Hand-over after the visit to the press shop

The customer moves heavy blanks and pressed parts between presses by hand and hoist. They want a floor-standing four-axis SCARA robot arm for it: two joints that swing level, a vertical lift and a turning tool. We expect to sell 300 a year. The control cabinet is a separate order.

What it must do
- Payload 50 kg with the gripper, reach 1,200 mm, vertical stroke 400 mm.
- Swing at least 115° each way at the shoulder and 125° at the elbow; turn the tool at least 300° each way.
- Top speeds, each axis alone: arm joints 280°/s, lift 900 mm/s, tool 800°/s.
- With the full 50 kg, both arm joints turning at 160°/s together.
- Return to a point within 0.1 mm in the plane.
- If the power fails, the load must not drop.

What it must fit
- A steel plinth with a 350 mm square top for the foot. It has four M16 threads, 194 mm apart fore and aft and 226 mm across, and two 10 mm dowels 268 mm apart on the fore-and-aft centre line. Above the foot, the robot may overhang at the rear.
- Clear height over the plinth: 1,600 mm, in every pose.
- Mass: 190 kg at most, for their hoist.
- Their grippers clamp on a 35 mm round shaft, 35 mm long.
- Gripper services on the arm: one 6 mm and two 4 mm air tubes, and a signal socket.

Supply and surroundings
- Three-phase 220 V; rated motor power 6,250 W in all.
- Indoors, 0 to 45 °C, IP40.
- Earthing to IEC 60204-1.

**Design reasoning**

**What 50 kg at 1,200 mm asks**

The payload alone has 50 × 1.2² = 72 kg m² about the shoulder. With the arm I estimate 150 kg m². The hardest case is not weight but swinging. I size for both joints at 180°/s, above the 160 asked. Stretched out, the tool then feels 0.55 × 3.14² + 0.65 × 6.28² = 31 m/s², so 50 kg pulls sideways with 1,555 N. That load, with the lift right down, governs the shaft and its guides. The shoulder's bearings are tilted most with the lift at the top.

**Move the shaft, not the arm**

The lift can raise the whole arm on a column, or only a shaft at the arm's end. The arm's moving links come to about 104 kg. With the payload, a column lift holds 154 × 9.81 = 1,510 N and needs 1.5 kW at 1 m/s. A shaft with its carriage is about 12 kg, so the lift holds 62 × 9.81 = 608 N. I take the shaft.

The links are 550 and 650 mm. The elbow motor stands on its own axis. Moving it back to the pedestal would save 5.6 × 0.55² = 1.7 kg m² of 150 and cost a belt drive through the arm.

**Shoulder and elbow**

One arcminute of play at the shoulder is 0.35 mm at the tool, so both joints get cycloidal reducers, 81 to 1, whose own bearings carry the tilt.

- Shoulder: a 3 kW motor gives 9.55 × 81 × 0.8 = 619 N m rated, against the reducer's 784. The drive's peak is 1,850 N m, which brings 150 kg m² to 315°/s in about 0.45 s, if the motor holds its torque that far.
- Elbow: 1.5 kW gives 4.77 × 81 × 0.8 = 309 N m rated and 925 peak, on a reducer of 412. The double swing asks an estimated 331 N m, so it may last only for short moves.

Neither joint has a brake, because the arm swings level and gravity doesn't turn it. Dynamic-brake resistors in the cabinet must stop it when the power fails.

**A shaft that is pushed sideways**

One shaft with both screw and spline grooves would be compact. But its thread would run through the section that bends most: 1,555 N × 489 mm = 760 N m at the lower guide. I separate the jobs. A 25 × 20 ball screw lifts a carriage, and a 40 mm spline shaft slides and turns. Two 16 mm rods join the carriage to a tie plate near the tool and keep the carriage from turning with the screw.

The shaft's 20 mm bore saves 2 kg and costs less than a tenth of its bending strength. At the groove roots, taken as a 37 mm tube, the stress is about 167 MPa.

The shaft runs in two spline nuts, 101 mm between their middles. As point supports they would load the lower one with 1,555 × 640 / 101 = 9.9 kN, against 35 kN static. The nuts also resist tilting, so I expect about 8 kN and 230 N m, still to be tested. Only the upper nut drives the shaft. The lower one idles in a steel nose flange, whose single bore keeps both nuts' rings in line.

**Lift and roll drives**

The 1 kW lift motor gives 3.18 N m × 2π / 0.020 m × 0.88 = 879 N. Load and an estimated 100 N of ball drag take 708. At 3,000 rpm the screw moves 1,000 mm/s. The load turns the screw back with about 2 N m, so an 8 N m spring brake holds it. The brake sits on the screw itself and still holds if the belt breaks.

Its friction disc slides on a key, 1 mm clear of the screw's shoulder. Aluminium posts and steel screw grow apart by about 0.3 mm over 50 °C, so heat can't lift the disc.

Roll is a 750 W motor, a 10 to 1 gearhead and a 2 to 1 belt: 2.39 × 10 × 2 × 0.9 = 43 N m. The peak of 110 N m pulls the 30 mm belt with 110 / 0.056 = 1,960 N, so it has aramid cords, good for 2,300 N. The 340 N left must cover the slack side's tension, which has still to be worked out. The small lift belt lies inside the roll belt's loop, in the same plane, which keeps the arm low.

**Castings, plates and sheet**

At 300 a year the three big shapes are sand castings.

- Pedestal: iron, since it doesn't move. It is a 264 mm column with a rear housing for the connectors.
- Inner arm: A356, a closed box with 9 mm walls. In the plain beam 2,060 N m makes only about 10 MPa, so the walls serve stiffness and pouring.
- Outer arm: A356, an open tub, because its drives drop in from above. Its floor is 10 mm and its walls 7 mm.

The lift's base, carriage and tie plate are milled 6061 with the paired seats bored in one set-up; the top bridge is steel, because it is also a friction face of the brake. Covers are laser-cut sheet with milled lids.

**Hard stops**

A pin under the inner arm meets two posts on the pedestal at 137°, past the 130° working range. At peak torque they see about 15 kN. That bends the posts with 1,030 MPa, and their hardened 42CrMo4 yields at 1,200. They can't absorb a loaded arm at full speed: that is about 2.3 kJ, and the stop takes some 30 J. The drives' safe monitoring must therefore limit speed toward each end. The lift has urethane buffers 5 mm past each end of its stroke.

**Twelve lines past two turning joints**

Cables, air tubes and earth lead need a 30 mm way. The shoulder's motor and input gear stand on the axis, so nothing can run through there. A 38 mm conduit arches over the arm instead, with a swivel at each end. It ends on a plate that stays put when the rear cover lifts off. The earth lead, 4 mm², runs from screw to screw on bare metal, with no plug or cover in its path.

**Building and servicing it**

The shoulder drive is built on the bench and lowered into the pedestal. Inner arm, elbow reducer, outer arm and elbow motor follow. Then come the spline nuts and shaft, the lift unit as one piece over the shaft, rods and tie plate, both belt drives, harness and covers. Both belts are tensioned through a window under the rear cover. The shoulder motor comes out through the pedestal's front opening. Four eyebolt points, two in each arm, lift the robot stretched out.

**Check against the brief**

- Payload 50 kg: not shown yet, even for a load centred at the shaft's end. The shoulder's bearings are the weak spot: at 180°/s on both joints I estimate 2,060 N m of tilt against 2,156 allowed. That is with the lift at the top, and too close for an estimate: the tilt must be worked out from weighed parts, then tested. A load that hangs lower tilts them less, but bends the shaft more, so the customer must say how low theirs hangs. The shaft's fatigue at its grooves must be worked out too.
- Reach and stroke: met, 1,200 and 400 mm. At the bottom the shaft ends 7 mm above the mounting face, so a gripper needs free space beside the plinth.
- Swing: met, ±130°, ±140° and ±360°. With the elbow folded the tie plate can reach the plugs behind the base; the controller must keep it out of there.
- Speeds, each axis alone: met for lift and tool, 1,000 mm/s and 900°/s at 3,000 rpm. Not shown for the arm joints: 280°/s takes 280 / 6 × 81 = 3,780 rpm, and their motors are rated at 3,000. The maker must confirm their top speed and the torque there. With 50 kg and the arm stretched out, the controller must keep the shoulder slower: at 315°/s the load would pull with 50 × 1.2 × 5.5² = 1,815 N, more than the 1,555 N that I size for.
- Both joints at 160°/s with 50 kg: not shown yet for the shoulder's bearings, as under payload. The motors manage it for short moves only, by calculation. The elbow then needs 331 × (160 / 180)² = 262 N m of its 309 rated. With the elbow bent square and both joints turning the same way, the shoulder needs three times that, 786 N m: over its 619 rated, but well under its peak of 1,850. How often such moves may follow each other must be worked out from the customer's cycle.
- Repeatability 0.1 mm: to be tested. It allows 0.3 arcminute at the shoulder, so the reducers' lost motion must first be had from their maker.
- Load held without power: met, 8 N m against 2.
- Plinth: met; the foot is 292 × 268 mm on the given bolts and dowels.
- Height: the hood ends at 1,272 mm. In folded poses the conduit rises, by my estimate to 1,460 mm; to be tested.
- Mass: met, 170 kg.
- Gripper seat: met, 35 mm round and 39 mm long.
- Air and signals: met, on the conduit's plate, level with the top of the rear cover.
- Supply: met, 220 V and 3 + 1.5 + 1 + 0.75 = 6.25 kW.
- 0 to 45 °C: to be tested.
- IP40: met by calculation, with no gap that lets a 1 mm wire in to wiring or motors. The gap round the shoulder's neck, (211 - 206) / 2 = 2.5 mm, ends at the reducer's closed case. A plug closes the hollow shaft's upper end. Round the elbow motor the decks alone would leave (111 - 108) / 2 = 1.5 mm, and more at the corners, so a sponge rubber frame joins the motor's flange to the decks. The elbow's grommet has a web whose holes are 0.6 mm wider than the leads, 0.3 mm a side. Just behind the hood, deck corners of 10 mm radius would leave 3.5 mm open; those of 4 mm leave 0.5. Beside the hood's lid 1.7 mm would stay open, so the lid's upper edge laps over the flanges of the hood's back.
- Earthing: missed as it stands, and to be tested once mended. Pedestal, connector plate, outer arm and rear cover have earth screws of their own. Paint would insulate the hood, so its screws have serrated washers. They bond the shell to the outer arm through the two front lugs, the back through the lift's posts and base, whose joints stay bare, and the lid through the back. Back and lid so stay earthed when the shell is off. The inner arm has no earth screw; it relies on contact through the reducers' bearings, whose grease can insulate it, so a fault could leave it live. Before release it needs a flexible earth lead, tested for its life in bending. The lead's length, its two screws and its way past a joint that swings 130° or more each way have to be worked out; the model doesn't have it.

design.py (build123d, millimetres) builds the pieces and their assembly, and ends with product, the parts list, where each made piece names the folder of its shop programs. Its other words: bodies: what moves as one, the first standing still; joins: how the copies of a body hold; joints: a tree, each at 0 in the pose drawn; stops: copies that meet at the end of a range; couples: gears, screws, belts and cables; cables: drawn only; order: each copy with the way it comes from, and how far; show: about six seconds of the product at work; stands: false if it is held, hung or bolted down; mounted: what a wall, door or bench holds; carries: the load of its use; yearly: how many are made in a year; spec: the ratings, loads, sizes and flows of such a product; drives: what moves each axis; tools: tool points with their payload; unit: two parts of one bought reducer or screw; tolerances: datums, sizes and fits that matter, by piece. Part 1 of 4:

FILE: design.py
"""Four-axis SCARA robot: 50 kg payload, 1,200 mm reach, 400 mm stroke."""

import math
from dataclasses import dataclass
from functools import cache

from build123d import *


# ---------------------------------------------------------------- kinds of features

UP, DOWN = (0, 0, 1), (0, 0, -1)
PITCH = {3: 0.5, 4: 0.7, 5: 0.8, 6: 1, 8: 1.25, 10: 1.5, 12: 1.75, 16: 2}
CLEAR = {3: 3.4, 4: 4.5, 5: 5.5, 6: 6.6, 8: 9, 10: 11}
SINK = {4: 9, 5: 11.2, 6: 13.5}  # countersinks for ISO 10642
LEAD_IN, EDGE_BREAK = 0.6, 0.3
DRILL_POINT = 140
REAM_STOCK = 0.2
FINE_PITCH = 1.5  # of the conduit, insert and shaft threads


@dataclass(frozen=True)
class Holes:
    """A pattern of like holes. They start at `mouths` and run `depth` along `way`."""

    kind: str  # "drill" (through), "flat" (flat-bottomed), "tap" or "ream"
    d: float
    mouths: list
    depth: float
    way: tuple | list = DOWN  # one direction, or one for each mouth
    through: bool = False
    head: tuple = (0, 0)  # counterbore: across, deep
    sink: float = 0  # countersink, across
    fine: float = 0  # pitch, where it isn't the coarse one

    @property
    def pitch(self):
        return self.fine or PITCH[self.d]

    @property
    def pilot(self):
        """The drill that goes before a tap or reamer: diameter, depth."""
        if self.kind == "tap":
            return round(self.d - self.pitch + 0.01, 1), self.depth + 2.5 * self.pitch
        return self.d - REAM_STOCK, self.depth + 1.5

    def each(self):
        ways = self.way if isinstance(self.way, list) else [self.way] * len(self.mouths)
        return [(Vector(mouth), Vector(way)) for mouth, way in zip(self.mouths, ways)]

    def flat(self):
        return [mouth[:2] for mouth in self.mouths]


@dataclass(frozen=True)
class Bore:
    """An upright round seat from `mouth` to `floor`. One that fits is H7 and has a lead-in."""

    d: float
    mouth: float
    floor: float
    at: tuple = (0, 0)
    fit: bool = True


@dataclass(frozen=True)
class DowelSlot:
    """An upright slot that clocks a piece on a dowel. It points at the spigot or dowel that centres the piece, so their distance may scatter."""

    at: tuple
    mouth: float
    floor: float
    angle: float = 0


def polar(r, degrees, at=(0, 0)):
    return at[0] + r * math.cos(math.radians(degrees)), at[1] + r * math.sin(math.radians(degrees))


def circle_of(pcd, count, start=0, at=(0, 0)):
    return [polar(pcd / 2, start + 360 * k / count, at) for k in range(count)]


def pair(x, y):
    return [(x, -y), (x, y)]


def four(x, y, at=(0, 0)):
    return [(at[0] + u, at[1] + v) for u in (-x, x) for v in (-y, y)]


def on(z, points):
    return [(x, y, z) for x, y in points]


def slope(degrees):
    return math.tan(math.radians(degrees))


def belt_centres(pitch, teeth, large, small):
    """The distance between two pulleys that an endless belt fits."""
    r1, r2, centres = large * pitch / math.tau, small * pitch / math.tau, pitch * teeth / 3
    for _ in range(8):
        a = math.asin((r1 - r2) / centres)
        centres = (pitch * teeth - r1 * (math.pi + 2 * a) - r2 * (math.pi - 2 * a)) / (2 * math.cos(a))
    return centres


@dataclass(frozen=True)
class Servo:
    frame: float
    pilot: float
    pcd: float
    screw: int
    shaft: float
    shaft_l: float
    flange: float
    stator_end: float  # lengths run back from the flange's face
    bracket_end: float
    length: float
    socket: float  # how far the terminal box stands out
    plug: tuple  # long, wide
    plug_ahead: bool = False  # the plug sits on the box's face, and not on its flank


@dataclass(frozen=True)
class Cycloid:
    flange: float
    body: float
    carrier: float
    case_end: float  # heights run from the flange's seat toward the output
    face: float
    case_pcd: float
    out_pcd: float
    crank_r: float


@dataclass(frozen=True)
class Belt:
    pitch: float
    teeth: int
    width: float
    driven: int  # teeth of the pulleys
    driver: int
    back: float
    land: float
    tooth: tuple  # half a tooth: along the belt, below the land
    groove: tuple  # mouth, bottom, depth, corner radius

    @property
    def centres(self):
        return belt_centres(self.pitch, self.teeth, self.driven, self.driver)


# ---------------------------------------------------------------- axes and links

INNER_L, OUTER_L = 550, 650
SHOULDER_RANGE, ELBOW_RANGE, STROKE, ROLL_RANGE = 130, 140, 400, 360
INNER_Z, INNER_H = 453, 139
OUTER_Z, OUTER_H = 616, 111
DRAFT, POCKET_DRAFT, STOCK = 1, 1.5, 2  # of the castings

# ---------------------------------------------------------------- drives

J1_SERVO = Servo(130, 110, 145, 8, 22, 45, 12, 130, 160, 200, 20, (44, 30), plug_ahead=True)
J2_SERVO = Servo(110, 95, 130, 8, 19, 45, 12, 92, 131, 180, 22, (36, 20))
J3_SERVO = Servo(80, 70, 90, 6, 19, 35, 8, 84, 100, 127, 22, (28, 20))
J4_SERVO = Servo(80, 70, 90, 6, 19, 35, 8, 72, 121, 148, 22, (28, 20))
MOTOR_PILOT_H, MOTOR_TIE_R, MOTOR_SCALLOP = 3, 52, 11
PLUG_H, PLUG_NOSE, PLUG_RIM, PLUG_TAP = 18, 5, 3, 10
J1_GEAR = Cycloid(222, 190, 160, 51, 57, 206, 130, 45)
J2_GEAR = Cycloid(190, 160, 134, 45, 51, 175, 108, 38)
CYCLOID_RATIO, GEARHEAD_RATIO, SCREW_LEAD = 81, 10, 20
CASE_FLANGE, CASE_PILOT, MOTOR_GAP = 31, 15, 65  # MOTOR_GAP: from the flange's seat to the motor's face
CASE_SCREWS, OUTPUT_SCREWS, CARRIER_SPIGOT = 16, 12, 4
# Grease goes in under each reducer and comes out above it: one port is on the motor's side, the other behind the carrier's middle hole.
PORT_THREAD, PORT_RING, CARRIER_HOLE = 10, (20, 2), 16  # PORT_RING: the O-ring's bore and cord
PORT_SEAT = (PORT_RING[0] + 2 * PORT_RING[1], 0.75 * PORT_RING[1])
PINION_D, PINION_Z, GEAR_W, HUB_D = 30, -27, 10, 40
SEAL_D, SEAL_W, SEAL_PASS, PILOT_DEPTH = 62, 7, 48, 5
SEAL_FLOOR = PILOT_DEPTH + SEAL_W + 0.5
GEARHEAD_L, GEARHEAD_PILOT, GEARHEAD_PCD, GEARHEAD_SHAFT, GEARHEAD_SHAFT_L = 95, 60, 70, 20, 47
SUN_HUB_D, SUN_SCREW_Z = 40, -75
LIFT_BELT = Belt(5, 88, 15, 28, 28, 1.17, 0.57, ((0.58, 1.94), (1.07, 1.6), (1.43, 0.97), (1.6, 0)), (3.4, 3.05, 2.16, 1.2))
ROLL_BELT = Belt(8, 125, 30, 44, 22, 1.55, 0.69, ((0.96, 3.16), (1.76, 2.6), (2.37, 1.55), (2.6, 0)), (5.5, 5, 3.5, 2))
BELT_Z, PULLEY_FLANGE, PULLEY_HUB = 662.5, 1.5, 8


def case_circle(gear):
    return circle_of(gear.case_pcd, CASE_SCREWS, 180 / CASE_SCREWS)


def output_circle(gear, at=(0, 0)):
    return circle_of(gear.out_pcd, OUTPUT_SCREWS, 180 / OUTPUT_SCREWS, at)


def motor_circle(servo, at=(0, 0)):
    return circle_of(servo.pcd, 4, 45, at)


# ---------------------------------------------------------------- pedestal

PEDESTAL_H, COLUMN_R, BAND_R, BAND_Z, COLUMN_WALL = 392, 132, 135, 358, 12
FOOT_T, FOOT_W, FOOT_CORNER, FOOT_BOW = 22, 134, 110, 146
HOUSING_W, HOUSING_X, HOUSING_Z, HOUSING_WALL, HOUSING_BACK, HOUSING_TOP, HOUSING_EDGE = 88, 226, 32, 8, 14, 16, 8
J1_SEAT_Z, J1_SEAT_T, J1_SEAT_R, ADAPTER_FLANGE = 325, 25, 93, 24
J1_Z = J1_SEAT_Z + ADAPTER_FLANGE
PANEL_Z, PANEL_H, PANEL_ANGLE, PANEL_T, PANEL_SCREW_ANGLE, PANEL_GAP, PANEL_RECESS_ANGLE = 53, 286, 38.5, 2, 36, 1, 41
PANEL_SCREW_Z = [PANEL_Z + 9, PANEL_Z + PANEL_H / 2, PANEL_Z + PANEL_H - 9]
FRONT_WINDOW = (134, 216, 180)  # wide, high, middle height; the shoulder motor comes out through it
PLATE_W, PLATE_H, PLATE_T, PLATE_R, PLATE_Z = 148, 316, 6, 10, 210
REAR_WINDOW = (112, 280, PLATE_Z)
PLATE_FACE = Plane((HOUSING_X - PLATE_T, 0, PLATE_Z), x_dir=(0, 1, 0), z_dir=(1, 0, 0))
PLATE_SCREWS = four(66, 148) + four(66, 50)
CONNECTORS, CONNECTOR_CUT, CONNECTOR_PITCH = [(-30, -60), (30, -60)], (35, 86), (16, 51.5)
REAR_AIR, AIR_TUBES = [(-24, -128), (0, -128), (24, -128)], (6, 4, 4)
CLIP_D, CLIP_W, CLIP_LEG, CLIP_AXIS, CLIP_SCREW_X = 30, 15, 2, 18, 26  # the harness is taped up to the clips' size
BAY_X, CLIP_Z = BAND_R + 3, 305  # the wall between the column and the rear housing
BOARD_AT, BOARD_SIZE, BOARD_T, STANDOFF_H = (0, 70), (84, 60), 1.6, 12
BOARD_HOLES, BOARD_CORNER, BOARD_SOCKET = four(37, 25), 2, (0, -20)
HATCH_SIZE, HATCH_T, HATCH_WINDOW, HATCH_SCREWS = (116, 84), 2, (92, 68), four(52, 30)  # the battery board comes out on it
CELL_AT, CELL_PEG, CELL_PEG_D = (0, 12), (23.25, -6), 2.65  # the AA holder's pegs
EARTH_TAP = Holes("tap", 5, [(0, 125, PLATE_T)], PLATE_T, through=True)
# Each earth lead has a screw of its own, with a serrated washer between its lug and the bare metal. The pedestal's take the supply's earth, the outer arm's lead and the plate's strap
LOCK_WASHER_T, EARTH_WASHER_T, EARTH_LUG_T, EARTH_LUG_L, EARTH_BARREL_H = 1, 1.2, 0.8, 18, 4.5
EARTH_BOSS_D, EARTH_BOSS_H = 12, 4  # as cast
BASE_EARTH_SPOTS = Holes("flat", EARTH_BOSS_D + 4, [(BAY_X + EARTH_BOSS_H, y, 325) for y in (-47, -29, 47)], STOCK, (-1, 0, 0))
BASE_EARTH_TAPS = Holes("tap", 5, BASE_EARTH_SPOTS.mouths, 14, BASE_EARTH_SPOTS.way)
RING_D, RING_BORE, RING_T = 246, 211, 3
TUBE_X, TUBE_D, TUBE_H, TUBE_BORE, CONDUIT_D, CONDUIT_THREAD = 183, 44, 135, 30, 38, 36
COLLAR_D, COLLAR_H, GLAND_D, GLAND_H, CONDUIT_GRIP, SWIVEL_PLAY = 49, 30, 43, 34, 25, 0.2
BLOCK_L, BLOCK_W, BLOCK_H, BLOCK_R, BLOCK_EDGE = 68, 104, 53, 8, 3
BLOCK_SCREWS = four(22, 40)

ANCHOR_HOLES = Holes("drill", 20, on(FOOT_T + 6, four(97, 113)), FOOT_T + 6, head=(32, 7))  # for M16 bolts on ISO 7089 washers
FOOT_DOWELS = Holes("ream", 10, on(0, [(-134, 0), (134, 0)]), 12, UP)
J1_WELL = Bore(J1_GEAR.flange + 2, PEDESTAL_H, J1_SEAT_Z + 11, fit=False)
J1_SEAT = Bore(J1_GEAR.flange, J1_WELL.floor, J1_SEAT_Z)
J1_CASE_TAPS = Holes("tap", 8, on(J1_SEAT_Z, case_circle(J1_GEAR)), J1_SEAT_T + 5, through=True)
ADAPTER_DOWEL = Holes("ream", 8, [(0, J1_GEAR.case_pcd / 2, J1_SEAT_Z)], 11)  # clocks the shoulder drive
RING_TAPS = Holes("tap", 4, on(PEDESTAL_H, circle_of(236, 6, 0)), 9)
STOP_POST_TAPS = Holes("tap", 10, on(PEDESTAL_H, pair(112, 75)), 54, head=(16, 36))  # the post's shank stands in the counterbore
CLIP_TAP = Holes("tap", 6, [(BAY_X, CLIP_SCREW_X, CLIP_Z)], 11, (-1, 0, 0))
BLOCK_TAPS = Holes("tap", 5, on(PEDESTAL_H, [(TUBE_X + x, y) for x, y in BLOCK_SCREWS]), HOUSING_TOP + 1, through=True)
HARNESS_BUSH_D, HARNESS_BUSH_L, HARNESS_FLANGE_D, HARNESS_FLANGE_T = 34, 26, 42, 2  # a plastic bush keeps the leads off the iron, and the block traps its flange
HARNESS_RECESS = Bore(HARNESS_FLANGE_D + 1, PEDESTAL_H, PEDESTAL_H - HARNESS_FLANGE_T - 0.2, (TUBE_X, 0), fit=False)
HARNESS_BORE = Bore(HARNESS_BUSH_D, HARNESS_RECESS.floor, PEDESTAL_H - HOUSING_TOP - 1, HARNESS_RECESS.at)
PLATE_TAPS = Holes("tap", 5, [tuple(PLATE_FACE.from_local_coords(p)) for p in PLATE_SCREWS], HOUSING_BACK - PLATE_T + 1, (-1, 0, 0), through=True)
PANEL_SPOTS = [(180 + side * PANEL_SCREW_ANGLE, z) for side in (-1, 1) for z in PANEL_SCREW_Z]
PANEL_TAPS = Holes("tap", 4, [(*polar(COLUMN_R - PANEL_T, a), z) for a, z in PANEL_SPOTS], 12, [(*polar(-1, a), 0) for a, _ in PANEL_SPOTS])
BLOCK_HOLES = Holes("drill", CLEAR[5], on(BLOCK_H, BLOCK_SCREWS), BLOCK_H, head=(11, 19))
BLOCK_THREAD = Holes("tap", CONDUIT_THREAD, [(0, 0, BLOCK_H)], 22, fine=FINE_PITCH)
CONNECTOR_TAPS = Holes("tap", 4, on(PLATE_T, [p for at in CONNECTORS for p in four(*CONNECTOR_PITCH, at)]), PLATE_T, through=True)
REAR_AIR_TAPS = Holes("tap", 12, on(PLATE_T, REAR_AIR), PLATE_T, through=True, fine=1)
STANDOFF_D = 4.2
HATCH_TAPS = Holes("tap", 4, on(PLATE_T, [(BOARD_AT[0] + x, BOARD_AT[1] + y) for x, y in HATCH_SCREWS]), PLATE_T, through=True)
PLATE_HOLES = Holes("drill", CLEAR[5], on(PLATE_T, PLATE_SCREWS), PLATE_T)

# the J1 motor adapter stands on its motor face
ADAPTER_BODY, ADAPTER_CHAMBER, FIT = 180, 156, 0.03
ADAPTER_D, ADAPTER_SHOULDER = J1_GEAR.flange - 0.2, MOTOR_GAP - ADAPTER_FLANGE  # it slides into the pedestal's seat
ADAPTER_OUTSIDE = [(ADAPTER_BODY - 2, 0), (ADAPTER_BODY, 1), (ADAPTER_BODY, ADAPTER_SHOULDER), (ADAPTER_D - 2, ADAPTER_SHOULDER), (ADAPTER_D, ADAPTER_SHOULDER + 1), (ADAPTER_D, MOTOR_GAP)]
ADAPTER_MOTOR_SIDE = [(J1_SERVO.pilot + 1.2, 0), (J1_SERVO.pilot, LEAD_IN), (J1_SERVO.pilot, PILOT_DEPTH), (SEAL_D + 0.6, PILOT_DEPTH), (SEAL_D, PILOT_DEPTH + 0.8), (SEAL_D, SEAL_FLOOR), (SEAL_PASS, SEAL_FLOOR)]
ADAPTER_GEAR_SIDE = [(J1_GEAR.body + 1.2, MOTOR_GAP), (J1_GEAR.body, MOTOR_GAP - 1.6), (J1_GEAR.body, MOTOR_GAP - CASE_PILOT - 1), (ADAPTER_CHAMBER, MOTOR_GAP - CASE_PILOT - 1), (ADAPTER_CHAMBER, 30), (116, 30), (116, 18), (SEAL_PASS, 18)]
ADAPTER_HOLES = Holes("drill", CLEAR[8], on(MOTOR_GAP, case_circle(J1_GEAR)), ADAPTER_FLANGE)
J1_MOTOR_TAPS = Holes("tap", 8, on(0, motor_circle(J1_SERVO)), 16, UP)
J1_NIPPLE_TAP = Holes("tap", PORT_THREAD, [(-73, 0, 0)], 30, UP, through=True, fine=1)  # behind the service panel
ADAPTER_DOWEL_HOLE = Holes("drill", ADAPTER_DOWEL.d + 0.5, on(MOTOR_GAP, ADAPTER_DOWEL.flat()), ADAPTER_FLANGE)
J1_TIE_TAPS = Holes("tap", 6, on(MOTOR_GAP, circle_of(J1_GEAR.case_pcd, 2)), 16)  # keep adapter and reducer together while the drive hangs by its carrier

TUBE_OUTSIDE = [(CONDUIT_THREAD - 2.4, -18), (CONDUIT_THREAD, -16.8), (CONDUIT_THREAD, -4), (CONDUIT_THREAD - 2.2, -4), (CONDUIT_THREAD - 2.2, 0), (TUBE_D, 0), (TUBE_D, TUBE_H - 0.5), (TUBE_D - 1, TUBE_H)]
TUBE_THREAD_DEPTH, TUBE_EDGE = 15, 0.8  # both ends of the bore are chamfered for the leads
# The hard stops meet at 137 degrees on the shoulder and 152 on the elbow. Pins and posts are hardened to 42 HRC (yield 1200 MPa) and stand in sockets:
# the shoulder's peak torque, 15 kN at the stop, bends the pin with 700 MPa and the post with 1030, and presses the pin's socket with 103. They also serve to zero both axes.
# The shoulder's stop takes 30 J or more; the drives' speed limit keeps what reaches it to 21 J, even if the power fails on the way.
STOP_PLAY, J1_STOP_SEAT, J2_STOP_SEAT = 0.1, (20, 56), (20, 30)  # the pins' sockets: across, deep
STOP_POST = (STOP_POST_TAPS.head[0] - STOP_PLAY, STOP_POST_TAPS.head[1] + 31, 10, 15)  # across, high, thread, stud's length
BUMPER_D, BUMPER_BORE, BUMPER_H = 26, 19.4, 38
J1_STOP_PIN, J2_STOP_PIN = ((d - STOP_PLAY, deep + BUMPER_H + 0.5, 16, 20) for d, deep in (J1_STOP_SEAT, J2_STOP_SEAT))
STOP_BOSS_D, STOP_BOSS_H = 40, 52  # the elbow pin's boss; the shoulder pin's is a column from floor to ceiling
STOP_SOCKET, STOP_SOCKET_DEPTH = 6, 6

# ---------------------------------------------------------------- inner arm: origin on J1, at its underside

SHOULDER_R, ELBOW_R, BEAM_W, BEAM_BLEND, INNER_WALL = 118, 112, 82, 25, 9
INNER_PARTING, INNER_LEAN, INNER_EDGE, PAD_H = 62, 7, 6, 2
NECK_R, NECK_H, WELL_R = 104, 60, 88
ELBOW = (-INNER_L, 0)
J1_FACE = J1_Z + J1_GEAR.face - INNER_Z
J1_BOLT_Z, J2_BOLT_Z = J1_FACE + 20, INNER_H - CARRIER_SPIGOT - 20
SHOULDER_CAP_D, SHOULDER_OPENING, ELBOW_CAP_D, ELBOW_OPENING, CAP_T, ELBOW_PAD_R = 220, 170, 180, 144, 3, 83
INNER_RIBS, RIB_T, RIB_FILLET, RIB_WINDOW = (-128, -282, -436), 7, 4, (96, 72)  # slim, so that their roots freeze with the walls
NECK_RECESS = Bore(J1_GEAR.body + 4, -NECK_H, J1_FACE - CARRIER_SPIGOT, fit=False)
J1_SPIGOT = Bore(J1_GEAR.carrier, J1_FACE - CARRIER_SPIGOT, J1_FACE)
J2_SPIGOT = Bore(J2_GEAR.carrier, INNER_H, INNER_H - CARRIER_SPIGOT, ELBOW)
ELBOW_CAP_SEAT = Bore(ELBOW_CAP_D + 1, 0, CAP_T, ELBOW, fit=False)
J1_OUT_HOLES = Holes("drill", CLEAR[10], on(J1_FACE, output_circle(J1_GEAR)), 20, UP)
J1_OUT_SPOTS = Holes("flat", 18, on(J1_BOLT_Z + 4, output_circle(J1_GEAR)), 4)
J2_OUT_HOLES = Holes("drill", CLEAR[10], on(J2_SPIGOT.floor, output_circle(J2_GEAR, ELBOW)), 20)
J2_OUT_SPOTS = Holes("flat", 18, on(J2_BOLT_Z - 4, output_circle(J2_GEAR, ELBOW)), 4, UP)
J1_PORT = Holes("tap", PORT_THREAD, [(0, 0, J1_FACE)], J1_OUT_HOLES.depth + STOCK, UP, through=True, head=PORT_SEAT, fine=1)  # under the shoulder cap
J1_PORT_SPOT = Holes("flat", 18, [(0, 0, J1_BOLT_Z + 4)], 4)
J2_PORT = Holes("tap", PORT_THREAD, [(*ELBOW, J2_SPIGOT.floor)], J2_OUT_HOLES.depth + STOCK, through=True, head=PORT_SEAT, fine=1)  # above the elbow cap
J2_PORT_SPOT = Holes("flat", 18, [(*ELBOW, J2_BOLT_Z - 4)], 4, UP)
CARRIER_DOWEL_X, DOWEL_SLOT_L, DOWEL_SLOT_W, DOWEL_DEPTH = 30, 10, 8 + FIT, 11  # for ISO 2338 dowels of 8 m6
J1_DOWEL_SLOT = DowelSlot((CARRIER_DOWEL_X, 0), J1_FACE, J1_FACE + DOWEL_DEPTH)
J2_DOWEL_SLOT = DowelSlot((CARRIER_DOWEL_X - INNER_L, 0), J2_SPIGOT.floor, J2_SPIGOT.floor - DOWEL_DEPTH)
J1_JACK_TAPS = Holes("tap", 8, on(J1_BOLT_Z + STOCK, circle_of(80, 4, 45)), J1_BOLT_Z + STOCK - J1_FACE, through=True)  # to push the arm off its spigot
J2_JACK_TAPS = Holes("tap", 8, on(J2_BOLT_Z - STOCK, circle_of(64, 4, 45, ELBOW)), J2_SPIGOT.floor - J2_BOLT_Z + STOCK, UP, through=True)
SHOULDER_CAP_PCD, ELBOW_CAP_PCD = 192, 162
SHOULDER_CAP_TAPS = Holes("tap", 4, on(INNER_H, circle_of(SHOULDER_CAP_PCD, 6, 30)), 12, through=True)
ELBOW_CAP_TAPS = Holes("tap", 4, on(CAP_T, circle_of(ELBOW_CAP_PCD, 6, 30, ELBOW)), 12, UP, through=True)
J1_PIN_TAP = Holes("tap", J1_STOP_PIN[2], [(INNER_RIBS[0], 0, 0)], J1_STOP_SEAT[1] + J1_STOP_PIN[3] + 3, UP, head=J1_STOP_SEAT)
# The robot is lifted stretched out, its elbow locked by the transport bracket, on four DIN 580 M10 eyebolts in steel inserts: two under the shoulder cap and two in the arm deck.
# They lie 66 and 201 above its centre of mass and on both sides of it; the front pair carries 120 kg of the 170 that it may
EYE_THREAD, EYE_INSERT_D, EYE_INSERT_L, EYE_BOSS_R, EYE_BOSS_H = 10, 14, 18, 13, 22
SHOULDER_EYE_TAPS = Holes("tap", EYE_INSERT_D, on(INNER_H, [polar(98, a) for a in (-60, 60)]), EYE_BOSS_H + 1, through=True, fine=FINE_PITCH)

# ---------------------------------------------------------------- lift and roll: x runs from J4 toward the elbow, z from the floor

NOSE_D, NOSE_Z, NOSE_STEP_D, NOSE_STEP_H, NOSE_TOP = 131, 568, 118, 6.5, OUTER_Z + 1.5
SPLINE_NUT_D, GUIDE_NUT_Z = 64, NOSE_Z - 72  # the lower spline nut stands out under the nose flange
SHAFT_D, SHAFT_END_D, SHAFT_BORE, SHAFT_Z, CROSS_HOLE_Z = 40, 35, 20, 407, 479
TIE_Z, TIE_T, TIE_R, TIE_W, TIE_CORNER, TIE_BACK = 448, 24, 40, 90, 60, 104
ROD_X, ROD_Y, ROD_D = 85, 73, 16
RODS = pair(ROD_X, ROD_Y)
# the rest of the lift and roll
SPLINE_RING_D, SPLINE_FLANGE_D, SPLINE_FLANGE_T, SPLINE_SEAT_Z, SPLINE_RING_L = 90, 118, 12, 630, 34
SPLINE_NUT_L, SPLINE_PCD, SPLINE_NUT_PCD, PULLEY_WEB = 100, 104, 52, 8
# The shaft rolls in two spline nuts, each in its own flanged ring: the upper one drives it, and the lower one takes the tool's side load. With 1555 N at the tool and the lift right down
# the lower nut bears 8 kN and 230 N m, which is 19 of its 35 kN; its ring puts 475 N m on eight screws that hold 1680, and the balls' drag is 100 N of the lift's spare 267.
SPLINE_NUT_Z, GUIDE_SEAT_Z, GUIDE_RING_L, SHAFT_WIPER_SINK = GUIDE_NUT_Z + SPLINE_NUT_L + 1, NOSE_Z + SPLINE_FLANGE_T, 15, 6
SPLINE_ROWS, GUIDE_ROWS, RING_SCREW_HEAD = (-22, 0), (-8, 5), (11, 6.5)  # ball rows, from a ring's seat toward its flange
SHAFT_COLLAR_D, SHAFT_COLLAR_H, SHAFT_COLLAR_PRESS = 44, 6, 0.05  # the tool's shoulder, 2 below the tie plate
SCREW_AT, SCREW_D = (100, 0), 25
NUT_D, NUT_L, NUT_FLANGE_D, NUT_FLANGE_T, NUT_FLATS = 47, 57, 74, 12, 56
NUT_SCREWS = four(15, 26)
BRAKE_D, BRAKE_L, BRAKE_PCD, BRAKE_BORE, BRAKE_PLUG = 103, 42.8, 90, 14, (16, 16)
B7204, B7007, B6007, B6003 = (20, 47, 14), (35, 62, 14), (35, 62, 14), (17, 35, 10)  # bore, outside, width
SHIM_T = 1  # each shim is chosen so that the cap nips its pair of outer rings by 0.02 to 0.05
BASE_Z, BASE_T, BASE_FRONT, BASE_BACK, BASE_W = 682, 34, 36, 177.5, 94
BASE_TOP = BASE_Z + BASE_T
BEARING_CAP_T, SCREW_CAP, CARRIAGE_CAP = 5, (74, 39, 60), (86, 55, 74)  # outside, bore, screw circle
# Past each end of its stroke the carriage runs OVERRUN to the buffers, which can give CRUSH before the nut meets steel; 59 J at full speed and load takes 8.
OVERRUN, CRUSH, BUFFER_D, BUFFER_H, BUFFER_STUD, BUFFER_BULGE, BUFFERS = 5, 10, 30, 30, 8, 4, pair(126, 50)
CARRIAGE_T, CARRIAGE_R, CARRIAGE_BACK = 44, 44, 143
CARRIAGE_Z = BASE_TOP + BEARING_CAP_T + CRUSH + OVERRUN + NUT_FLANGE_T + STROKE
BRIDGE_Z, BRIDGE_T, BRIDGE_R, BRIDGE_W = CARRIAGE_Z + NUT_L - NUT_FLANGE_T + OVERRUN + CRUSH, 14, 54, 72
BUFFER_SINK, BUFFER_STEP_Z = BASE_TOP + BUFFER_H - (CARRIAGE_Z - STROKE - OVERRUN), BRIDGE_Z - BUFFER_H - OVERRUN - CARRIAGE_Z
POST_A, POST_B, POST_Y, POST_H = 30, 20, 60, BRIDGE_Z - BASE_TOP
POST_X, POST_SCREW_X, POST_DOWEL_X = BASE_BACK - POST_A / 2, BASE_BACK - 19.5, BASE_BACK - 6.5
BUSH_D, BUSH_L, BUSH_FLANGE, BUSH_FLANGE_T, BUSH_PCD = 28, 70, 37, 6, 38
BASE_SCREWS, BASE_DOWELS = pair(48, 82) + pair(124, 82), pair(124, 65)
MOTOR_PLATE_L, MOTOR_PLATE_W, MOTOR_PLATE_T, MOTOR_SLOT, MOTOR_SLOTS, JACK_Y = 84, 156, 10, (15, 7.5), (25, 64), 42
J3_X, J4_X = SCREW_AT[0] + LIFT_BELT.centres, ROLL_BELT.centres
TENSION_X, TENSION_W, TENSION_L = J4_X + 65, 15, 146
WIPER_H, ROD_WIPER_D, SHAFT_WIPER_D, SHAFT_WIPER_PRESS = 5, 24, 50, 1

NOSE_H = NOSE_TOP - NOSE_Z
NOSE_OUTSIDE = [(NOSE_D - 2, 0), (NOSE_D, 1), (NOSE_D, NOSE_H - NOSE_STEP_H - 1), (NOSE_D - 2, NOSE_H - NOSE_STEP_H), (NOSE_STEP_D, NOSE_H - NOSE_STEP_H), (NOSE_STEP_D, NOSE_H)]
NOSE_RECESS = [(SPLINE_FLANGE_D + 2, 0), (SPLINE_FLANGE_D + 1, 0.5), (SPLINE_FLANGE_D + 1, SPLINE_FLANGE_T), (SPLINE_RING_D + 1.2, SPLINE_FLANGE_T), (SPLINE_RING_D, SPLINE_FLANGE_T + LEAD_IN)]
NOSE_BORE = [(SPLINE_RING_D + 1.2, NOSE_H), (SPLINE_RING_D, NOSE_H - LEAD_IN)]  # one H7 bore takes the pilots of both rings
NOSE_TAPS = Holes("tap", 6, on(NOSE_H, circle_of(SPLINE_PCD, 8, 22.5)), 19)
GUIDE_TAPS = Holes("tap", 6, on(SPLINE_FLANGE_T, circle_of(SPLINE_PCD, 8)), 13, UP)
SHAFT_COLLAR_BORE = SHAFT_END_D - SHAFT_COLLAR_PRESS
SHAFT_COLLAR_INSIDE = [(SHAFT_COLLAR_BORE + 1.2, SHAFT_COLLAR_H), (SHAFT_COLLAR_BORE, SHAFT_COLLAR_H - LEAD_IN), (SHAFT_COLLAR_BORE, 0)]

TIE_SEAT = Bore(B6007[1], 0, TIE_T - 5.5)
TIE_PASS = Bore(SHAFT_D + 2, TIE_T, TIE_SEAT.floor + 1, fit=False)
TIE_RELIEF = Bore(55, TIE_SEAT.floor, TIE_SEAT.floor + 1, fit=False)
TIE_ROD_SEATS = [Bore(ROD_D, TIE_T, TIE_T - 8, at) for at in RODS]
TIE_HOLES = Holes("drill", CLEAR[8], on(0, RODS), TIE_T - 8, UP, head=(15, 9))
CARRIAGE_SEAT = Bore(B7007[1], CARRIAGE_T, CARRIAGE_T - 2 * B7007[2] - SHIM_T)
CARRIAGE_PASS = Bore(CARRIAGE_CAP[1], CARRIAGE_SEAT.floor, 0, fit=False)
NUT_SEAT = Bore(NUT_D, 0, CARRIAGE_T, SCREW_AT)
CARRIAGE_ROD_SEATS = [Bore(ROD_D, 0, 20, at) for at in RODS]
CARRIAGE_ROD_HOLES = Holes("drill", CLEAR[8], on(CARRIAGE_T, RODS), CARRIAGE_T - 20, head=(15, 9))
CARRIAGE_CAP_TAPS = Holes("tap", 5, on(CARRIAGE_T, circle_of(CARRIAGE_CAP[2], 4, 45)), 13)
NUT_TAPS = Holes("tap", 6, on(0, [(SCREW_AT[0] + x, y) for x, y in NUT_SCREWS]), 17, UP)
ROD_Z = TIE_Z + TIE_ROD_SEATS[0].floor
ROD_L = CARRIAGE_Z + CARRIAGE_ROD_SEATS[0].floor - ROD_Z
ROD_TAPS = Holes("tap", 8, [(0, 0, 0), (0, 0, ROD_L)], 18, [UP, DOWN])
SCREW_SEAT = Bore(B7204[1], BASE_T, BASE_T - 2 * B7204[2] - SHIM_T, SCREW_AT)
SCREW_PASS = Bore(SCREW_CAP[1], SCREW_SEAT.floor, 0, SCREW_AT, fit=False)
BUSH_SEATS = [Bore(BUSH_D, BASE_T, 0, at) for at in RODS]
BUSH_TAPS = Holes("tap", 4, on(BASE_T, [p for at in RODS for p in circle_of(BUSH_PCD, 4, 45, at)]), 12)
SCREW_CAP_TAPS = Holes("tap", 5, on(BASE_T, circle_of(SCREW_CAP[2], 4, 45, SCREW_AT)), 13)
LOWER_BUFFER_TAPS = Holes("tap", BUFFER_STUD, on(BASE_T, BUFFERS), BUFFER_SINK + 12, head=(BUFFER_D + 2, BUFFER_SINK))
BASE_HOLES = Holes("drill", CLEAR[8], on(BASE_T, BASE_SCREWS), BASE_T, head=(15, 10))
BASE_DOWEL_HOLE = Holes("ream", 8, on(0, BASE_DOWELS[:1]), DOWEL_DEPTH, UP)
BASE_DOWEL_SLOT = DowelSlot(BASE_DOWELS[1], 0, DOWEL_DEPTH, 90)
BASE_POST_HOLES = Holes("drill", CLEAR[8], on(0, pair(POST_SCREW_X, POST_Y)), BASE_T, UP, head=(15, 10))
BASE_POST_DOWELS = Holes("ream", 6, on(BASE_T, pair(POST_DOWEL_X, POST_Y)), 9)
POST_TAPS = Holes("tap", 8, [(POST_SCREW_X - POST_X, 0, z) for z in (0, POST_H)], 19, [UP, DOWN])
POST_DOWELS = Holes("ream", 6, [(POST_DOWEL_X - POST_X, 0, z) for z in (0, POST_H)], 8, [UP, DOWN])
POST_BACK_TAPS = Holes("tap", 4, [(POST_A / 2, 0, z) for z in (300, POST_H - 50)], 10, (-1, 0, 0))
# Three clips on the far post keep the brake's lead out of the carriage's way
BRAKE_LEAD_D, LEAD_CLIP_W, LEAD_CLIP_LEG, LEAD_CLIP_AXIS, LEAD_CLIP_SCREW_X, LEAD_CLIP_END = 4, 9, 1, 4, 15, 70
POST_CLIP_TAPS = Holes("tap", 4, [(-LEAD_CLIP_SCREW_X / 2, -POST_B / 2, z) for z in (LEAD_CLIP_END, POST_H / 2, POST_H - LEAD_CLIP_END)], 10, (0, 1, 0))
# The brake's disc slides on its key between bridge and armature. The screw's shoulder stays under it, and the posts' length is held close, so that disc and top bearing float
BRAKE_HUB_GAP, POST_H_BAND = 1, 0.1
BRIDGE_SEAT = Bore(B6003[1], 0, B6003[2] + 0.5, SCREW_AT)
BRIDGE_PASS = Bore(29, BRIDGE_SEAT.floor, BRIDGE_T, SCREW_AT, fit=False)
BRIDGE_HOLES = Holes("drill", CLEAR[8], on(BRIDGE_T, pair(POST_SCREW_X, POST_Y)), BRIDGE_T)
BRIDGE_DOWELS = Holes("ream", 6, on(0, pair(POST_DOWEL_X, POST_Y)), 9, UP)
BRIDGE_NOTCH = (22, 14)  # for the brake's lead: deep, wide
UPPER_BUFFER_TAPS = Holes("tap", BUFFER_STUD, on(0, BUFFERS), BRIDGE_T, UP, through=True)
BRAKE_TAPS = Holes("tap", 5, on(BRIDGE_T, circle_of(BRAKE_PCD, 3, 180, SCREW_AT)), BRIDGE_T, through=True)
J3_MOTOR_SEAT = Bore(J3_SERVO.pilot, MOTOR_PLATE_T, 0)
J3_MOTOR_TAPS = Holes("tap", 6, on(MOTOR_PLATE_T, motor_circle(J3_SERVO)), MOTOR_PLATE_T, through=True)
GEARHEAD_SEAT = Bore(GEARHEAD_PILOT, MOTOR_PLATE_T, MOTOR_PLATE_T - 3.5)
GEARHEAD_PASS = Bore(30, GEARHEAD_SEAT.floor, 0, fit=False)
GEARHEAD_HOLES = Holes("drill", CLEAR[6], on(0, circle_of(GEARHEAD_PCD, 4, 45)), MOTOR_PLATE_T, UP, sink=SINK[6])
# Each belt has its own abutment: two bolts in the lift base push the lift motor's plate, and two in the tension bar pull the roll motor's. The slot screws then clamp the plates.
LIFT_JACK_TAPS = Holes("tap", 5, on(MOTOR_PLATE_T / 2, pair(BASE_BACK, JACK_Y)), 22, (-1, 0, 0))
ROLL_JACK_TAPS = Holes("tap", 5, on(MOTOR_PLATE_T / 2, pair(MOTOR_PLATE_L / 2, JACK_Y)), 22, (-1, 0, 0))
TENSION_JACK_HOLES = Holes("drill", CLEAR[5], on(MOTOR_PLATE_T / 2, pair(TENSION_W / 2, JACK_Y)), TENSION_W, (-1, 0, 0))
TENSION_HOLES = Holes("drill", CLEAR[6], on(MOTOR_PLATE_T, pair(0, MOTOR_SLOTS[1])), MOTOR_PLATE_T)

# ---------------------------------------------------------------- covers: x from J4, z from the outer arm's rim

OUTER_W, OUTER_REAR_R, OUTER_BLEND, OUTER_WALL, OUTER_FLOOR, OUTER_EDGE = 105, 115, 30, 7, 10, 3
RIM_Z = OUTER_Z + OUTER_H
HOOD_H, HOOD_L, HOOD_T, HOOD_BACK_T, HOOD_FLANGE, HOOD_LID_T = 545, 179, 2, 1.5, 21, 12
HOOD_ROW_X, HOOD_ROW_Z = 169, [14, 117, 254, 391, 528]
LUG_X, LUG_Y, LUG_W, LUG_H, LUG_FOOT, LUG_T = 14, 88, 20, 24, 24, 2
LID_SCREW_X, LID_SCREW_Y, LID_WEB, LID_RIM = 30, 60, 3, 16
LIP_L, LIP_H = 12, 4  # the lid's upper edge laps over the flanges of the hood's back, which are cut down for it
LID_SCREW_Z = HOOD_H - HOOD_LID_T / 2
HOOD_SCREWS = [(LUG_X, HOOD_ROW_Z[0]), (LID_SCREW_X, LID_SCREW_Z)] + [(HOOD_ROW_X, z) for z in HOOD_ROW_Z]
HOOD_BACK_SCREWS = [(y, BASE_TOP + z - RIM_Z) for y in (-POST_Y, POST_Y) for _, _, z in POST_BACK_TAPS.mouths] + [(y, LID_SCREW_Z) for y in (-LID_SCREW_Y, LID_SCREW_Y)]
LID_W = OUTER_W - HOOD_T
LID_SIDE_TAPS = Holes("tap", 4, on(HOOD_LID_T / 2, pair(LID_SCREW_X, LID_W)), 9, [(0, 1, 0), (0, -1, 0)])
LID_BACK_TAPS = Holes("tap", 4, on(HOOD_LID_T / 2, pair(BASE_BACK, LID_SCREW_Y)), 10, (-1, 0, 0))
CLINCH_HOLE, DRIVER_HOLE = {4: 5.4, 5: 6.4, 6: 8.7}, 8
BOX_X, BOX_L, BOX_W, BOX_H, BOX_R, BOX_T = 373, 354, 206, 234, 10, 2
BOX_LID_T, BOX_LID_EDGE, BOX_LID_SPIGOT = 12, 8, 2
BOX_LID_Z = BOX_H - BOX_LID_T
BOX_POCKET = (-65, 180, 150)  # middle, long, wide
# The harness ends on the conduit plate, which stays on the brackets with the box's back; the cover is notched round both and lifts off alone
NOTCH_X, NOTCH_W, NOTCH_R, COVER_GAP = 40, 60, 11, 0.3
WING_END, WING_W, WING_T, WING_RECESS, WING_SCREW_X = 110, 97, 6, 6.5, 80
BOX_BACK_X, BOX_BACK_SCREW_Y, BOX_BACK_FOOT = BOX_L / 2 - LUG_T, 40, 14
CONDUIT_AT, SOCKET_AT, TOP_AIR = (115, 0), (68, -8), [(82, -48), (102, -48), (122, -48)]  # from the box's middle
BRACKET_L, BRACKET_Y, BRACKET_FLANGE, BRACKET_T, BRACKET_FOOT_X, BRACKET_TOP_X, BRACKET_SCREW_Y = 330, 74, 24, 2, 153, 135, 88
BRACKET_WINDOWS, BRACKET_WINDOW = [(-78, BOX_LID_Z / 2), (78, BOX_LID_Z / 2)], (120, 194)
BOX_LID_HOLES = Holes("drill", CLEAR[5], on(BOX_LID_T, four(BRACKET_TOP_X, BRACKET_SCREW_Y)), BOX_LID_T, sink=SINK[5])
WING_HOLES = Holes("drill", CLEAR[5], on(WING_T, pair(WING_SCREW_X, BRACKET_SCREW_Y)), WING_T, sink=SINK[5])
BOX_BACK_TAPS = Holes("tap", 4, on(BOX_LID_T / 2, pair(BOX_BACK_X, BOX_BACK_SCREW_Y)), 10, (-1, 0, 0))
CONDUIT_TAP = Holes("tap", CONDUIT_THREAD, on(BOX_LID_T, [CONDUIT_AT]), BOX_LID_T, through=True, fine=FINE_PITCH)
SOCKET_TAP = Holes("tap", 24, on(BOX_LID_T, [SOCKET_AT]), BOX_LID_T, through=True, fine=FINE_PITCH)
TOP_AIR_TAPS = Holes("tap", 12, on(BOX_LID_T, TOP_AIR), BOX_LID_T, through=True, fine=1)
LID_EARTH_TAP = Holes("tap", 5, [((BOX_POCKET[0] + BOX_POCKET[1] / 2 + NOTCH_X) / 2, -20, 0)], 7.5, UP)  # between the pocket and the recess
HANGER_X, HANGER_W, HANGER_H, HANGER_NUT_Z, HANGER_SCREWS = CONDUIT_AT[0] + CLIP_AXIS, 40, 26, 15, [(-12, -15), (12, -15)]  # the upper clip's bracket
HANGER_TAPS = Holes("tap", 5, [(HANGER_X - y, CLIP_SCREW_X - x, 0) for x, y in HANGER_SCREWS], 8, UP)

# ---------------------------------------------------------------- outer arm: origin on J2, at its underside


def from_nose(points):
    return [(x - OUTER_L, y) for x, y in points]


NOSE = (-OUTER_L, 0)
J2_Z = J2_SPIGOT.floor + INNER_Z + J2_GEAR.face
J2_FLANGE_Z = J2_Z - OUTER_Z
J2_MOTOR_Z, TROUGH_Z, LEDGE_Z, MOTOR_BOSS_R = J2_FLANGE_Z + MOTOR_GAP, 46, BASE_Z - OUTER_Z, 76
DECK_T, DECK_INSET, DECK_GAP, DECK_FRONT, DECK_CORNER = 3, 4, 0.3, HOOD_L - OUTER_L, 4
DECK_Z = OUTER_H - DECK_T
DECK_WINDOW, GROMMET_AT, GROMMET_D = (199, 518, 72), (68, 30), 20  # the window, x from J4: from, to; half width
MOTOR_PLATE_SCREWS = [p for x in (J3_X, J4_X) for p in four(*MOTOR_SLOTS, (x, 0))]
BRACKET_SCREWS = from_nose(four(BRACKET_FOOT_X, BRACKET_SCREW_Y, (BOX_X, 0)))
BOX_BACK_SCREWS = from_nose(pair(BOX_X + BOX_L / 2 - BOX_BACK_FOOT, BOX_BACK_SCREW_Y))
ARM_DECK_SCREWS = from_nose(pair(J4_X + MOTOR_SLOTS[0], BRACKET_SCREW_Y)) + [polar(103, a) for a in (112.5, -112.5)]
ELBOW_DECK_SCREWS = [polar(103, a) for a in (67.5, 22.5, -22.5, -67.5)]
LUG_SCREWS = from_nose(pair(LUG_X, LUG_Y))
ELBOW_EYES = pair(-72, BRACKET_SCREW_Y)  # an eye turns clear of the box cover and the motor; the holes are plugged in use
OUTER_RIBS = [(34, 56, 68), (124, 24, 55)] + [(x, 18, 56) for x in sorted({x for x, _ in MOTOR_PLATE_SCREWS} | {TENSION_X})]  # x from J4, wide, y of the tip
J2_PIN_X, POCKET_CORNER = -206, 7
J2_MOTOR_FACE = Bore(2 * MOTOR_BOSS_R + 2, J2_MOTOR_Z + STOCK, J2_MOTOR_Z, fit=False)
J2_FLANGE_RECESS = Bore(J2_GEAR.flange + 1, 0, J2_FLANGE_Z, fit=False)
J2_PILOT = Bore(J2_GEAR.body, J2_FLANGE_Z, J2_FLANGE_Z + CASE_PILOT + 1)
J2_MOTOR_SEAT = Bore(J2_SERVO.pilot, J2_MOTOR_Z, J2_MOTOR_Z - PILOT_DEPTH)
J2_SEAL_SEAT = Bore(SEAL_D, J2_MOTOR_SEAT.floor, J2_MOTOR_Z - SEAL_FLOOR)
J2_SEAL_PASS = Bore(SEAL_PASS, J2_SEAL_SEAT.floor, J2_MOTOR_Z - 18, fit=False)
SPLINE_BORE = Bore(SPLINE_RING_D, SPLINE_SEAT_Z - OUTER_Z, NOSE_TOP - OUTER_Z, NOSE)
NOSE_FACE = Bore(NOSE_STEP_D + 1, 0, SPLINE_BORE.floor, NOSE, fit=False)
SPLINE_FACE = Bore(SPLINE_FLANGE_D + 2, SPLINE_BORE.mouth + STOCK, SPLINE_BORE.mouth, NOSE, fit=False)
ROD_WIPER_SEATS = [Bore(ROD_WIPER_D, 0, WIPER_H, at) for at in from_nose(RODS)]
ROD_PASSES = Holes("drill", ROD_D + 2, on(WIPER_H, from_nose(RODS)), OUTER_FLOOR - WIPER_H, UP)
J2_CASE_HOLES = Holes("drill", CLEAR[8], on(TROUGH_Z + 4, case_circle(J2_GEAR)), TROUGH_Z + 4 - J2_FLANGE_Z, head=(15, 6))
J2_MOTOR_TAPS = Holes("tap", 8, on(J2_MOTOR_Z, motor_circle(J2_SERVO)), 16)
J2_PLUG_TAP = Holes("tap", PORT_THREAD, [(12, -63, J2_MOTOR_Z)], 12, fine=1)  # under the elbow deck
J2_GREASE_WAY = Holes("drill", 8, J2_PLUG_TAP.mouths, 35)
SPLINE_HOLES = Holes("drill", CLEAR[6], on(SPLINE_BORE.floor, from_nose(NOSE_TAPS.flat())), SPLINE_BORE.mouth - SPLINE_BORE.floor, UP)
BASE_TAPS = Holes("tap", 8, on(LEDGE_Z, from_nose(BASE_SCREWS)), 19)
ARM_DOWELS = Holes("ream", 8, on(LEDGE_Z, from_nose(BASE_DOWELS)), 10)
MOTOR_PLATE_TAPS = Holes("tap", 6, on(LEDGE_Z, from_nose(MOTOR_PLATE_SCREWS)), 16)
TENSION_TAPS = Holes("tap", 6, on(LEDGE_Z, from_nose(pair(TENSION_X, MOTOR_SLOTS[1]))), 17)
BRACKET_TAPS = Holes("tap", 5, on(DECK_Z, BRACKET_SCREWS), 13)
DECK_TAPS = Holes("tap", 4, on(DECK_Z, ARM_DECK_SCREWS + ELBOW_DECK_SCREWS), 11)

LUG_TAPS = Holes("tap", 5, on(OUTER_H, LUG_SCREWS), 13)
J2_PIN_TAP = Holes("tap", J2_STOP_PIN[2], [(J2_PIN_X, 0, 0)], STOP_BOSS_H + 1, UP, through=True, head=J2_STOP_SEAT)
ELBOW_EYE_TAPS = Holes("tap", EYE_INSERT_D, on(DECK_Z, ELBOW_EYES), EYE_INSERT_L + 3, fine=FINE_PITCH)
ARM_EARTH_TAPS = Holes("tap", 5, on(J2_MOTOR_Z, pair(-66, 15)), 13)  # for the box cover's strap and the lead from the pedestal
FIXTURE_TAPS = Holes("tap", 8, on(0, [p for x in (-475, -335, -165) for p in pair(x, 75)]), OUTER_FLOOR, UP, through=True)  # they bolt the casting to the mill and take the transport bracket, and are plugged in use
LEDGE_POCKETS = [(BASE_FRONT - 8, BASE_BACK + 8, BASE_W + 1.5), (J3_X - 50, TENSION_X + 20, MOTOR_PLATE_W / 2 + 0.5)]  # x from J4: from, to; half width

# ---------------------------------------------------------------- features that many pieces share

LOW = (Align.CENTER, Align.CENTER, Align.MIN)
CUT = Mode.SUBTRACT


def disc(d, z0, z1, *points, mode=Mode.ADD):
    """Upright cylinders from z0 to z1."""
    with Locations(*[(x, y, min(z0, z1)) for x, y in points or [(0, 0)]]):
        Cylinder(d / 2, abs(z1 - z0), align=LOW, mode=mode)


def block(x0, x1, y0, y1, z0, z1, mode=Mode.ADD):
    with Locations(((x0 + x1) / 2, (y0 + y1) / 2, (z0 + z1) / 2)):
        Box(abs(x1 - x0), abs(y1 - y0), abs(z1 - z0), mode=mode)


def half_section(rows):
    """The section of a round piece, from rows of (diameter, z) or (diameter, z, corner radius)."""
    with BuildSketch(Plane.XZ) as section:
        with BuildLine():
            Polyline(*[(row[0] / 2, row[1]) for row in rows], close=True)
        make_face()
        for d, z, radius in (row for row in rows if len(row) == 3):
            fillet(section.vertices().sort_by_distance((d / 2, z, 0))[0], radius)
    return section.sketch


def turn(rows, at=(0, 0), mode=Mode.ADD):
    revolve(Pos(*at) * half_section(rows), Axis((*at, 0), UP), mode=mode)


def turned(rows):
    with BuildPart() as part:
        turn(rows)
    return part.part


def prism(sketch, z0, z1, taper=0, mode=Mode.ADD):
    """A sketch drawn from z0 to z1, narrowing by `taper` degrees."""
    extrude(Pos(0, 0, z0) * sketch, abs(z1 - z0), dir=UP if z1 > z0 else DOWN, taper=taper, mode=mode)


def rounded(length, width, radius, at=(0, 0)):
    with BuildSketch() as shape:
        with Locations(at):
            RectangleRounded(length, width, radius)
    return shape.sketch


def drill(*patterns):
    """Cuts patterns of holes. Blind tapped and reamed holes end in their pilot drill's point."""
    for holes in patterns:
        top = max(holes.head[0], holes.sink, holes.d)
        rows = [(0, 0.2), (top, 0.2)]
        if holes.head[0]:
            rows += [(top, -holes.head[1]), (holes.d, -holes.head[1])]
        if holes.sink:
            rows += [(top, 0), (holes.d, (holes.d - top) / 2)]
        rows.append((holes.d, -holes.depth))
        if holes.kind in ("tap", "ream") and not holes.through:
            d, depth = holes.pilot
            rows += [(d, -holes.depth), (d, -depth), (0, -depth - d / 2 / slope(DRILL_POINT / 2))]
        else:
            rows.append((0, -holes.depth))
        cutter = turned(rows)
        with Locations(*[Plane(mouth, z_dir=-way).location for mouth, way in holes.each()]):
            add(cutter, mode=CUT)


def bore(*seats):
    for seat in seats:
        lead = math.copysign(LEAD_IN, seat.floor - seat.mouth)
        mouth = [(seat.d + 2 * LEAD_IN, seat.mouth), (seat.d, seat.mouth + lead)] if seat.fit else [(seat.d, seat.mouth)]
        turn([(0, seat.mouth), *mouth, (seat.d, seat.floor), (0, seat.floor)], seat.at, CUT)


def dowel_slot_plan(slot):
    with BuildSketch() as plan:
        with Locations(slot.at):
            SlotOverall(DOWEL_SLOT_L, DOWEL_SLOT_W, rotation=slot.angle)
    return plan.sketch


def dowel_slots(piece, *slots):
    for slot in slots:
        prism(dowel_slot_plan(slot), slot.mouth, slot.floor, mode=CUT)
        chamfer(piece.edges().filter_by_position(Axis.Z, slot.mouth - LEAD_IN, slot.mouth + LEAD_IN).sort_by_distance((*slot.at, slot.mouth))[:4], LEAD_IN)


def folded(points, thickness, radius):
    """The section of bent sheet: `points` follow its middle, `radius` is the bends' inside one."""
    with BuildSketch() as section:
        with BuildLine():
            FilletPolyline(*points, radius=radius + thickness / 2)
            offset(amount=thickness / 2, side=Side.BOTH, kind=Kind.INTERSECTION)
        make_face()
        for end, before in ((points[0], points[1]), (points[-1], points[-2])):  # square ends
            way = Vector(end) - Vector(before)
            with Locations(Location(end, math.degrees(math.atan2(way.Y, way.X)))):
                Rectangle(thickness, 2 * thickness, align=(Align.MIN, Align.CENTER), mode=CUT)
    return section.sketch


def pierce(d, plane, points, reach):
    """Round holes square to a plane, `reach` to both sides of it."""
    with Locations(plane):
        with Locations(*points):
            Cylinder(d / 2, 2 * reach, mode=CUT)


def barbell(front_r, rear_r, length, half_width, blend):
    """The plan of an arm: a round end on the origin, another at -length, and a beam blended into those that are wider."""
    with BuildSketch() as plan:
        Circle(rear_r)
        with Locations((-length, 0)):
            Circle(front_r)
        Rectangle(length, 2 * half_width, align=(Align.MAX, Align.CENTER))
        fillet([v for v in plan.vertices() if abs(abs(v.Y) - half_width) < 1e-4 and -length + 1 < v.X < -1], blend)
    return plan.sketch


# ---------------------------------------------------------------- base


def foot_plan():
    with BuildSketch() as plan:
        with BuildLine():
            for side in (-1, 1):
                Line((-FOOT_CORNER, side * FOOT_W), (FOOT_CORNER, side * FOOT_W))
                ThreePointArc((side * FOOT_CORNER, -FOOT_W), (side * FOOT_BOW, 0), (side * FOOT_CORNER, FOOT_W))
        make_face()
        fillet(plan.vertices(), 6)
    return plan.sketch


@cache
def pedestal_skin():
    """The casting's outside; the mould parts on the XZ plane."""
    lean = slope(DRAFT)
    with BuildPart() as foot:
        with BuildSketch(Plane.YZ):
            Polygon((-FOOT_W, 0), (FOOT_W, 0), (FOOT_W, FOOT_T), (0, FOOT_T + FOOT_W * lean), (-FOOT_W, FOOT_T), align=None)
        extrude(amount=FOOT_BOW + 1, both=True)
        turn([(0, 1), (2 * COLUMN_R + 8, 1), (2 * COLUMN_R + 8, FOOT_T), (2 * COLUMN_R - 2, FOOT_T + 8), (0, FOOT_T + 8)])
        prism(foot_plan(), 0, 2 * FOOT_T, mode=Mode.INTERSECT)
    with BuildPart() as housing:
        for y in (-HOUSING_W, 0, HOUSING_W):
            more = (HOUSING_W - abs(y)) * lean
            with BuildSketch(Plane.XZ.offset(y)):
                with Locations((HOUSING_X + more, PEDESTAL_H)):
                    RectangleRounded(HOUSING_X - COLUMN_R / 2 + more, PEDESTAL_H - HOUSING_Z + more, HOUSING_EDGE, align=(Align.MAX, Align.MAX))
        loft(ruled=True)
        fillet([edge for k in (0, -1) for edge in housing.faces().sort_by(Axis.Y)[k].edges()], HOUSING_EDGE - 3)
    with BuildSketch() as blend:
        Circle(COLUMN_R - 0.2)
        Rectangle(HOUSING_X, 2 * HOUSING_W - 0.4, align=(Align.MIN, Align.CENTER))
        fillet([v for v in blend.vertices() if 0 < v.X < COLUMN_R and abs(v.Y) > 1], 12)
        Rectangle(COLUMN_R, 2 * COLUMN_R, align=(Align.MIN, Align.CENTER), mode=Mode.INTERSECT)
    with BuildPart() as skin:
        turn([(0, 0), (2 * COLUMN_R, 0), (2 * COLUMN_R, BAND_Z - 3), (2 * BAND_R, BAND_Z), (2 * BAND_R, PEDESTAL_H, 4), (0, PEDESTAL_H)])
        add(foot.part)
        add(housing.part)
        prism(blend.sketch, HOUSING_Z + HOUSING_EDGE, PEDESTAL_H - HOUSING_EDGE)
    return skin.part


def window(size, x0, x1, mode=Mode.ADD):
    wide, high, z = size
    extrude(Plane.YZ.offset(x0) * rounded(wide, high, 15, (0, z)), x1 - x0, dir=(1, 0, 0), mode=mode)


def panel_sector(inner, outer, angle):
    with BuildSketch() as sector:
        Circle(outer)
        Circle(inner, mode=CUT)
        Polygon((0, 0), polar(2 * outer, 180 - angle), polar(2 * outer, 180 + angle), align=None, mode=Mode.INTERSECT)
    return sector.sketch


@cache
def pedestal_room():
    """What the core leaves free, with its prints."""
    bore_d, rough_d, under = 2 * (COLUMN_R - COLUMN_WALL), J1_SEAT.d - 2 * STOCK - 1, J1_SEAT_Z - J1_SEAT_T
    with BuildPart() as room:
        for x, top in ((COLUMN_R / 2, under - 10), (BAY_X, PEDESTAL_H - HOUSING_TOP)):
            with BuildPart() as bay:
                block(x, HOUSING_X - HOUSING_BACK, HOUSING_WALL - HOUSING_W, HOUSING_W - HOUSING_WALL, HOUSING_Z + HOUSING_WALL, top)
                fillet(bay.edges(), 8)
        turn([(0, -35), (bore_d, -35), (bore_d, under - 8, 10), (2 * J1_SEAT_R, under), (2 * J1_SEAT_R, J1_SEAT_Z + STOCK), (rough_d, J1_SEAT_Z + STOCK, 3), (rough_d, PEDESTAL_H + 35), (0, PEDESTAL_H + 35)])
        pierce(EARTH_BOSS_D, Plane.YZ.offset(BAY_X), [mouth[1:] for mouth in BASE_EARTH_SPOTS.mouths], EARTH_BOSS_H)
        window(REAR_WINDOW, HOUSING_X - 2 * HOUSING_BACK, HOUSING_X + 30)
        window(FRONT_WINDOW, -COLUMN_R - 10, -COLUMN_R / 2)
        prism(panel_sector(COLUMN_R - PANEL_T, COLUMN_R + 30, PANEL_RECESS_ANGLE), PANEL_Z - PANEL_GAP, PANEL_Z + PANEL_H + PANEL_GAP)
    return room.part


def plate_recess():
    return rounded(PLATE_W + 1, PLATE_H + 1, PLATE_R + 0.5)
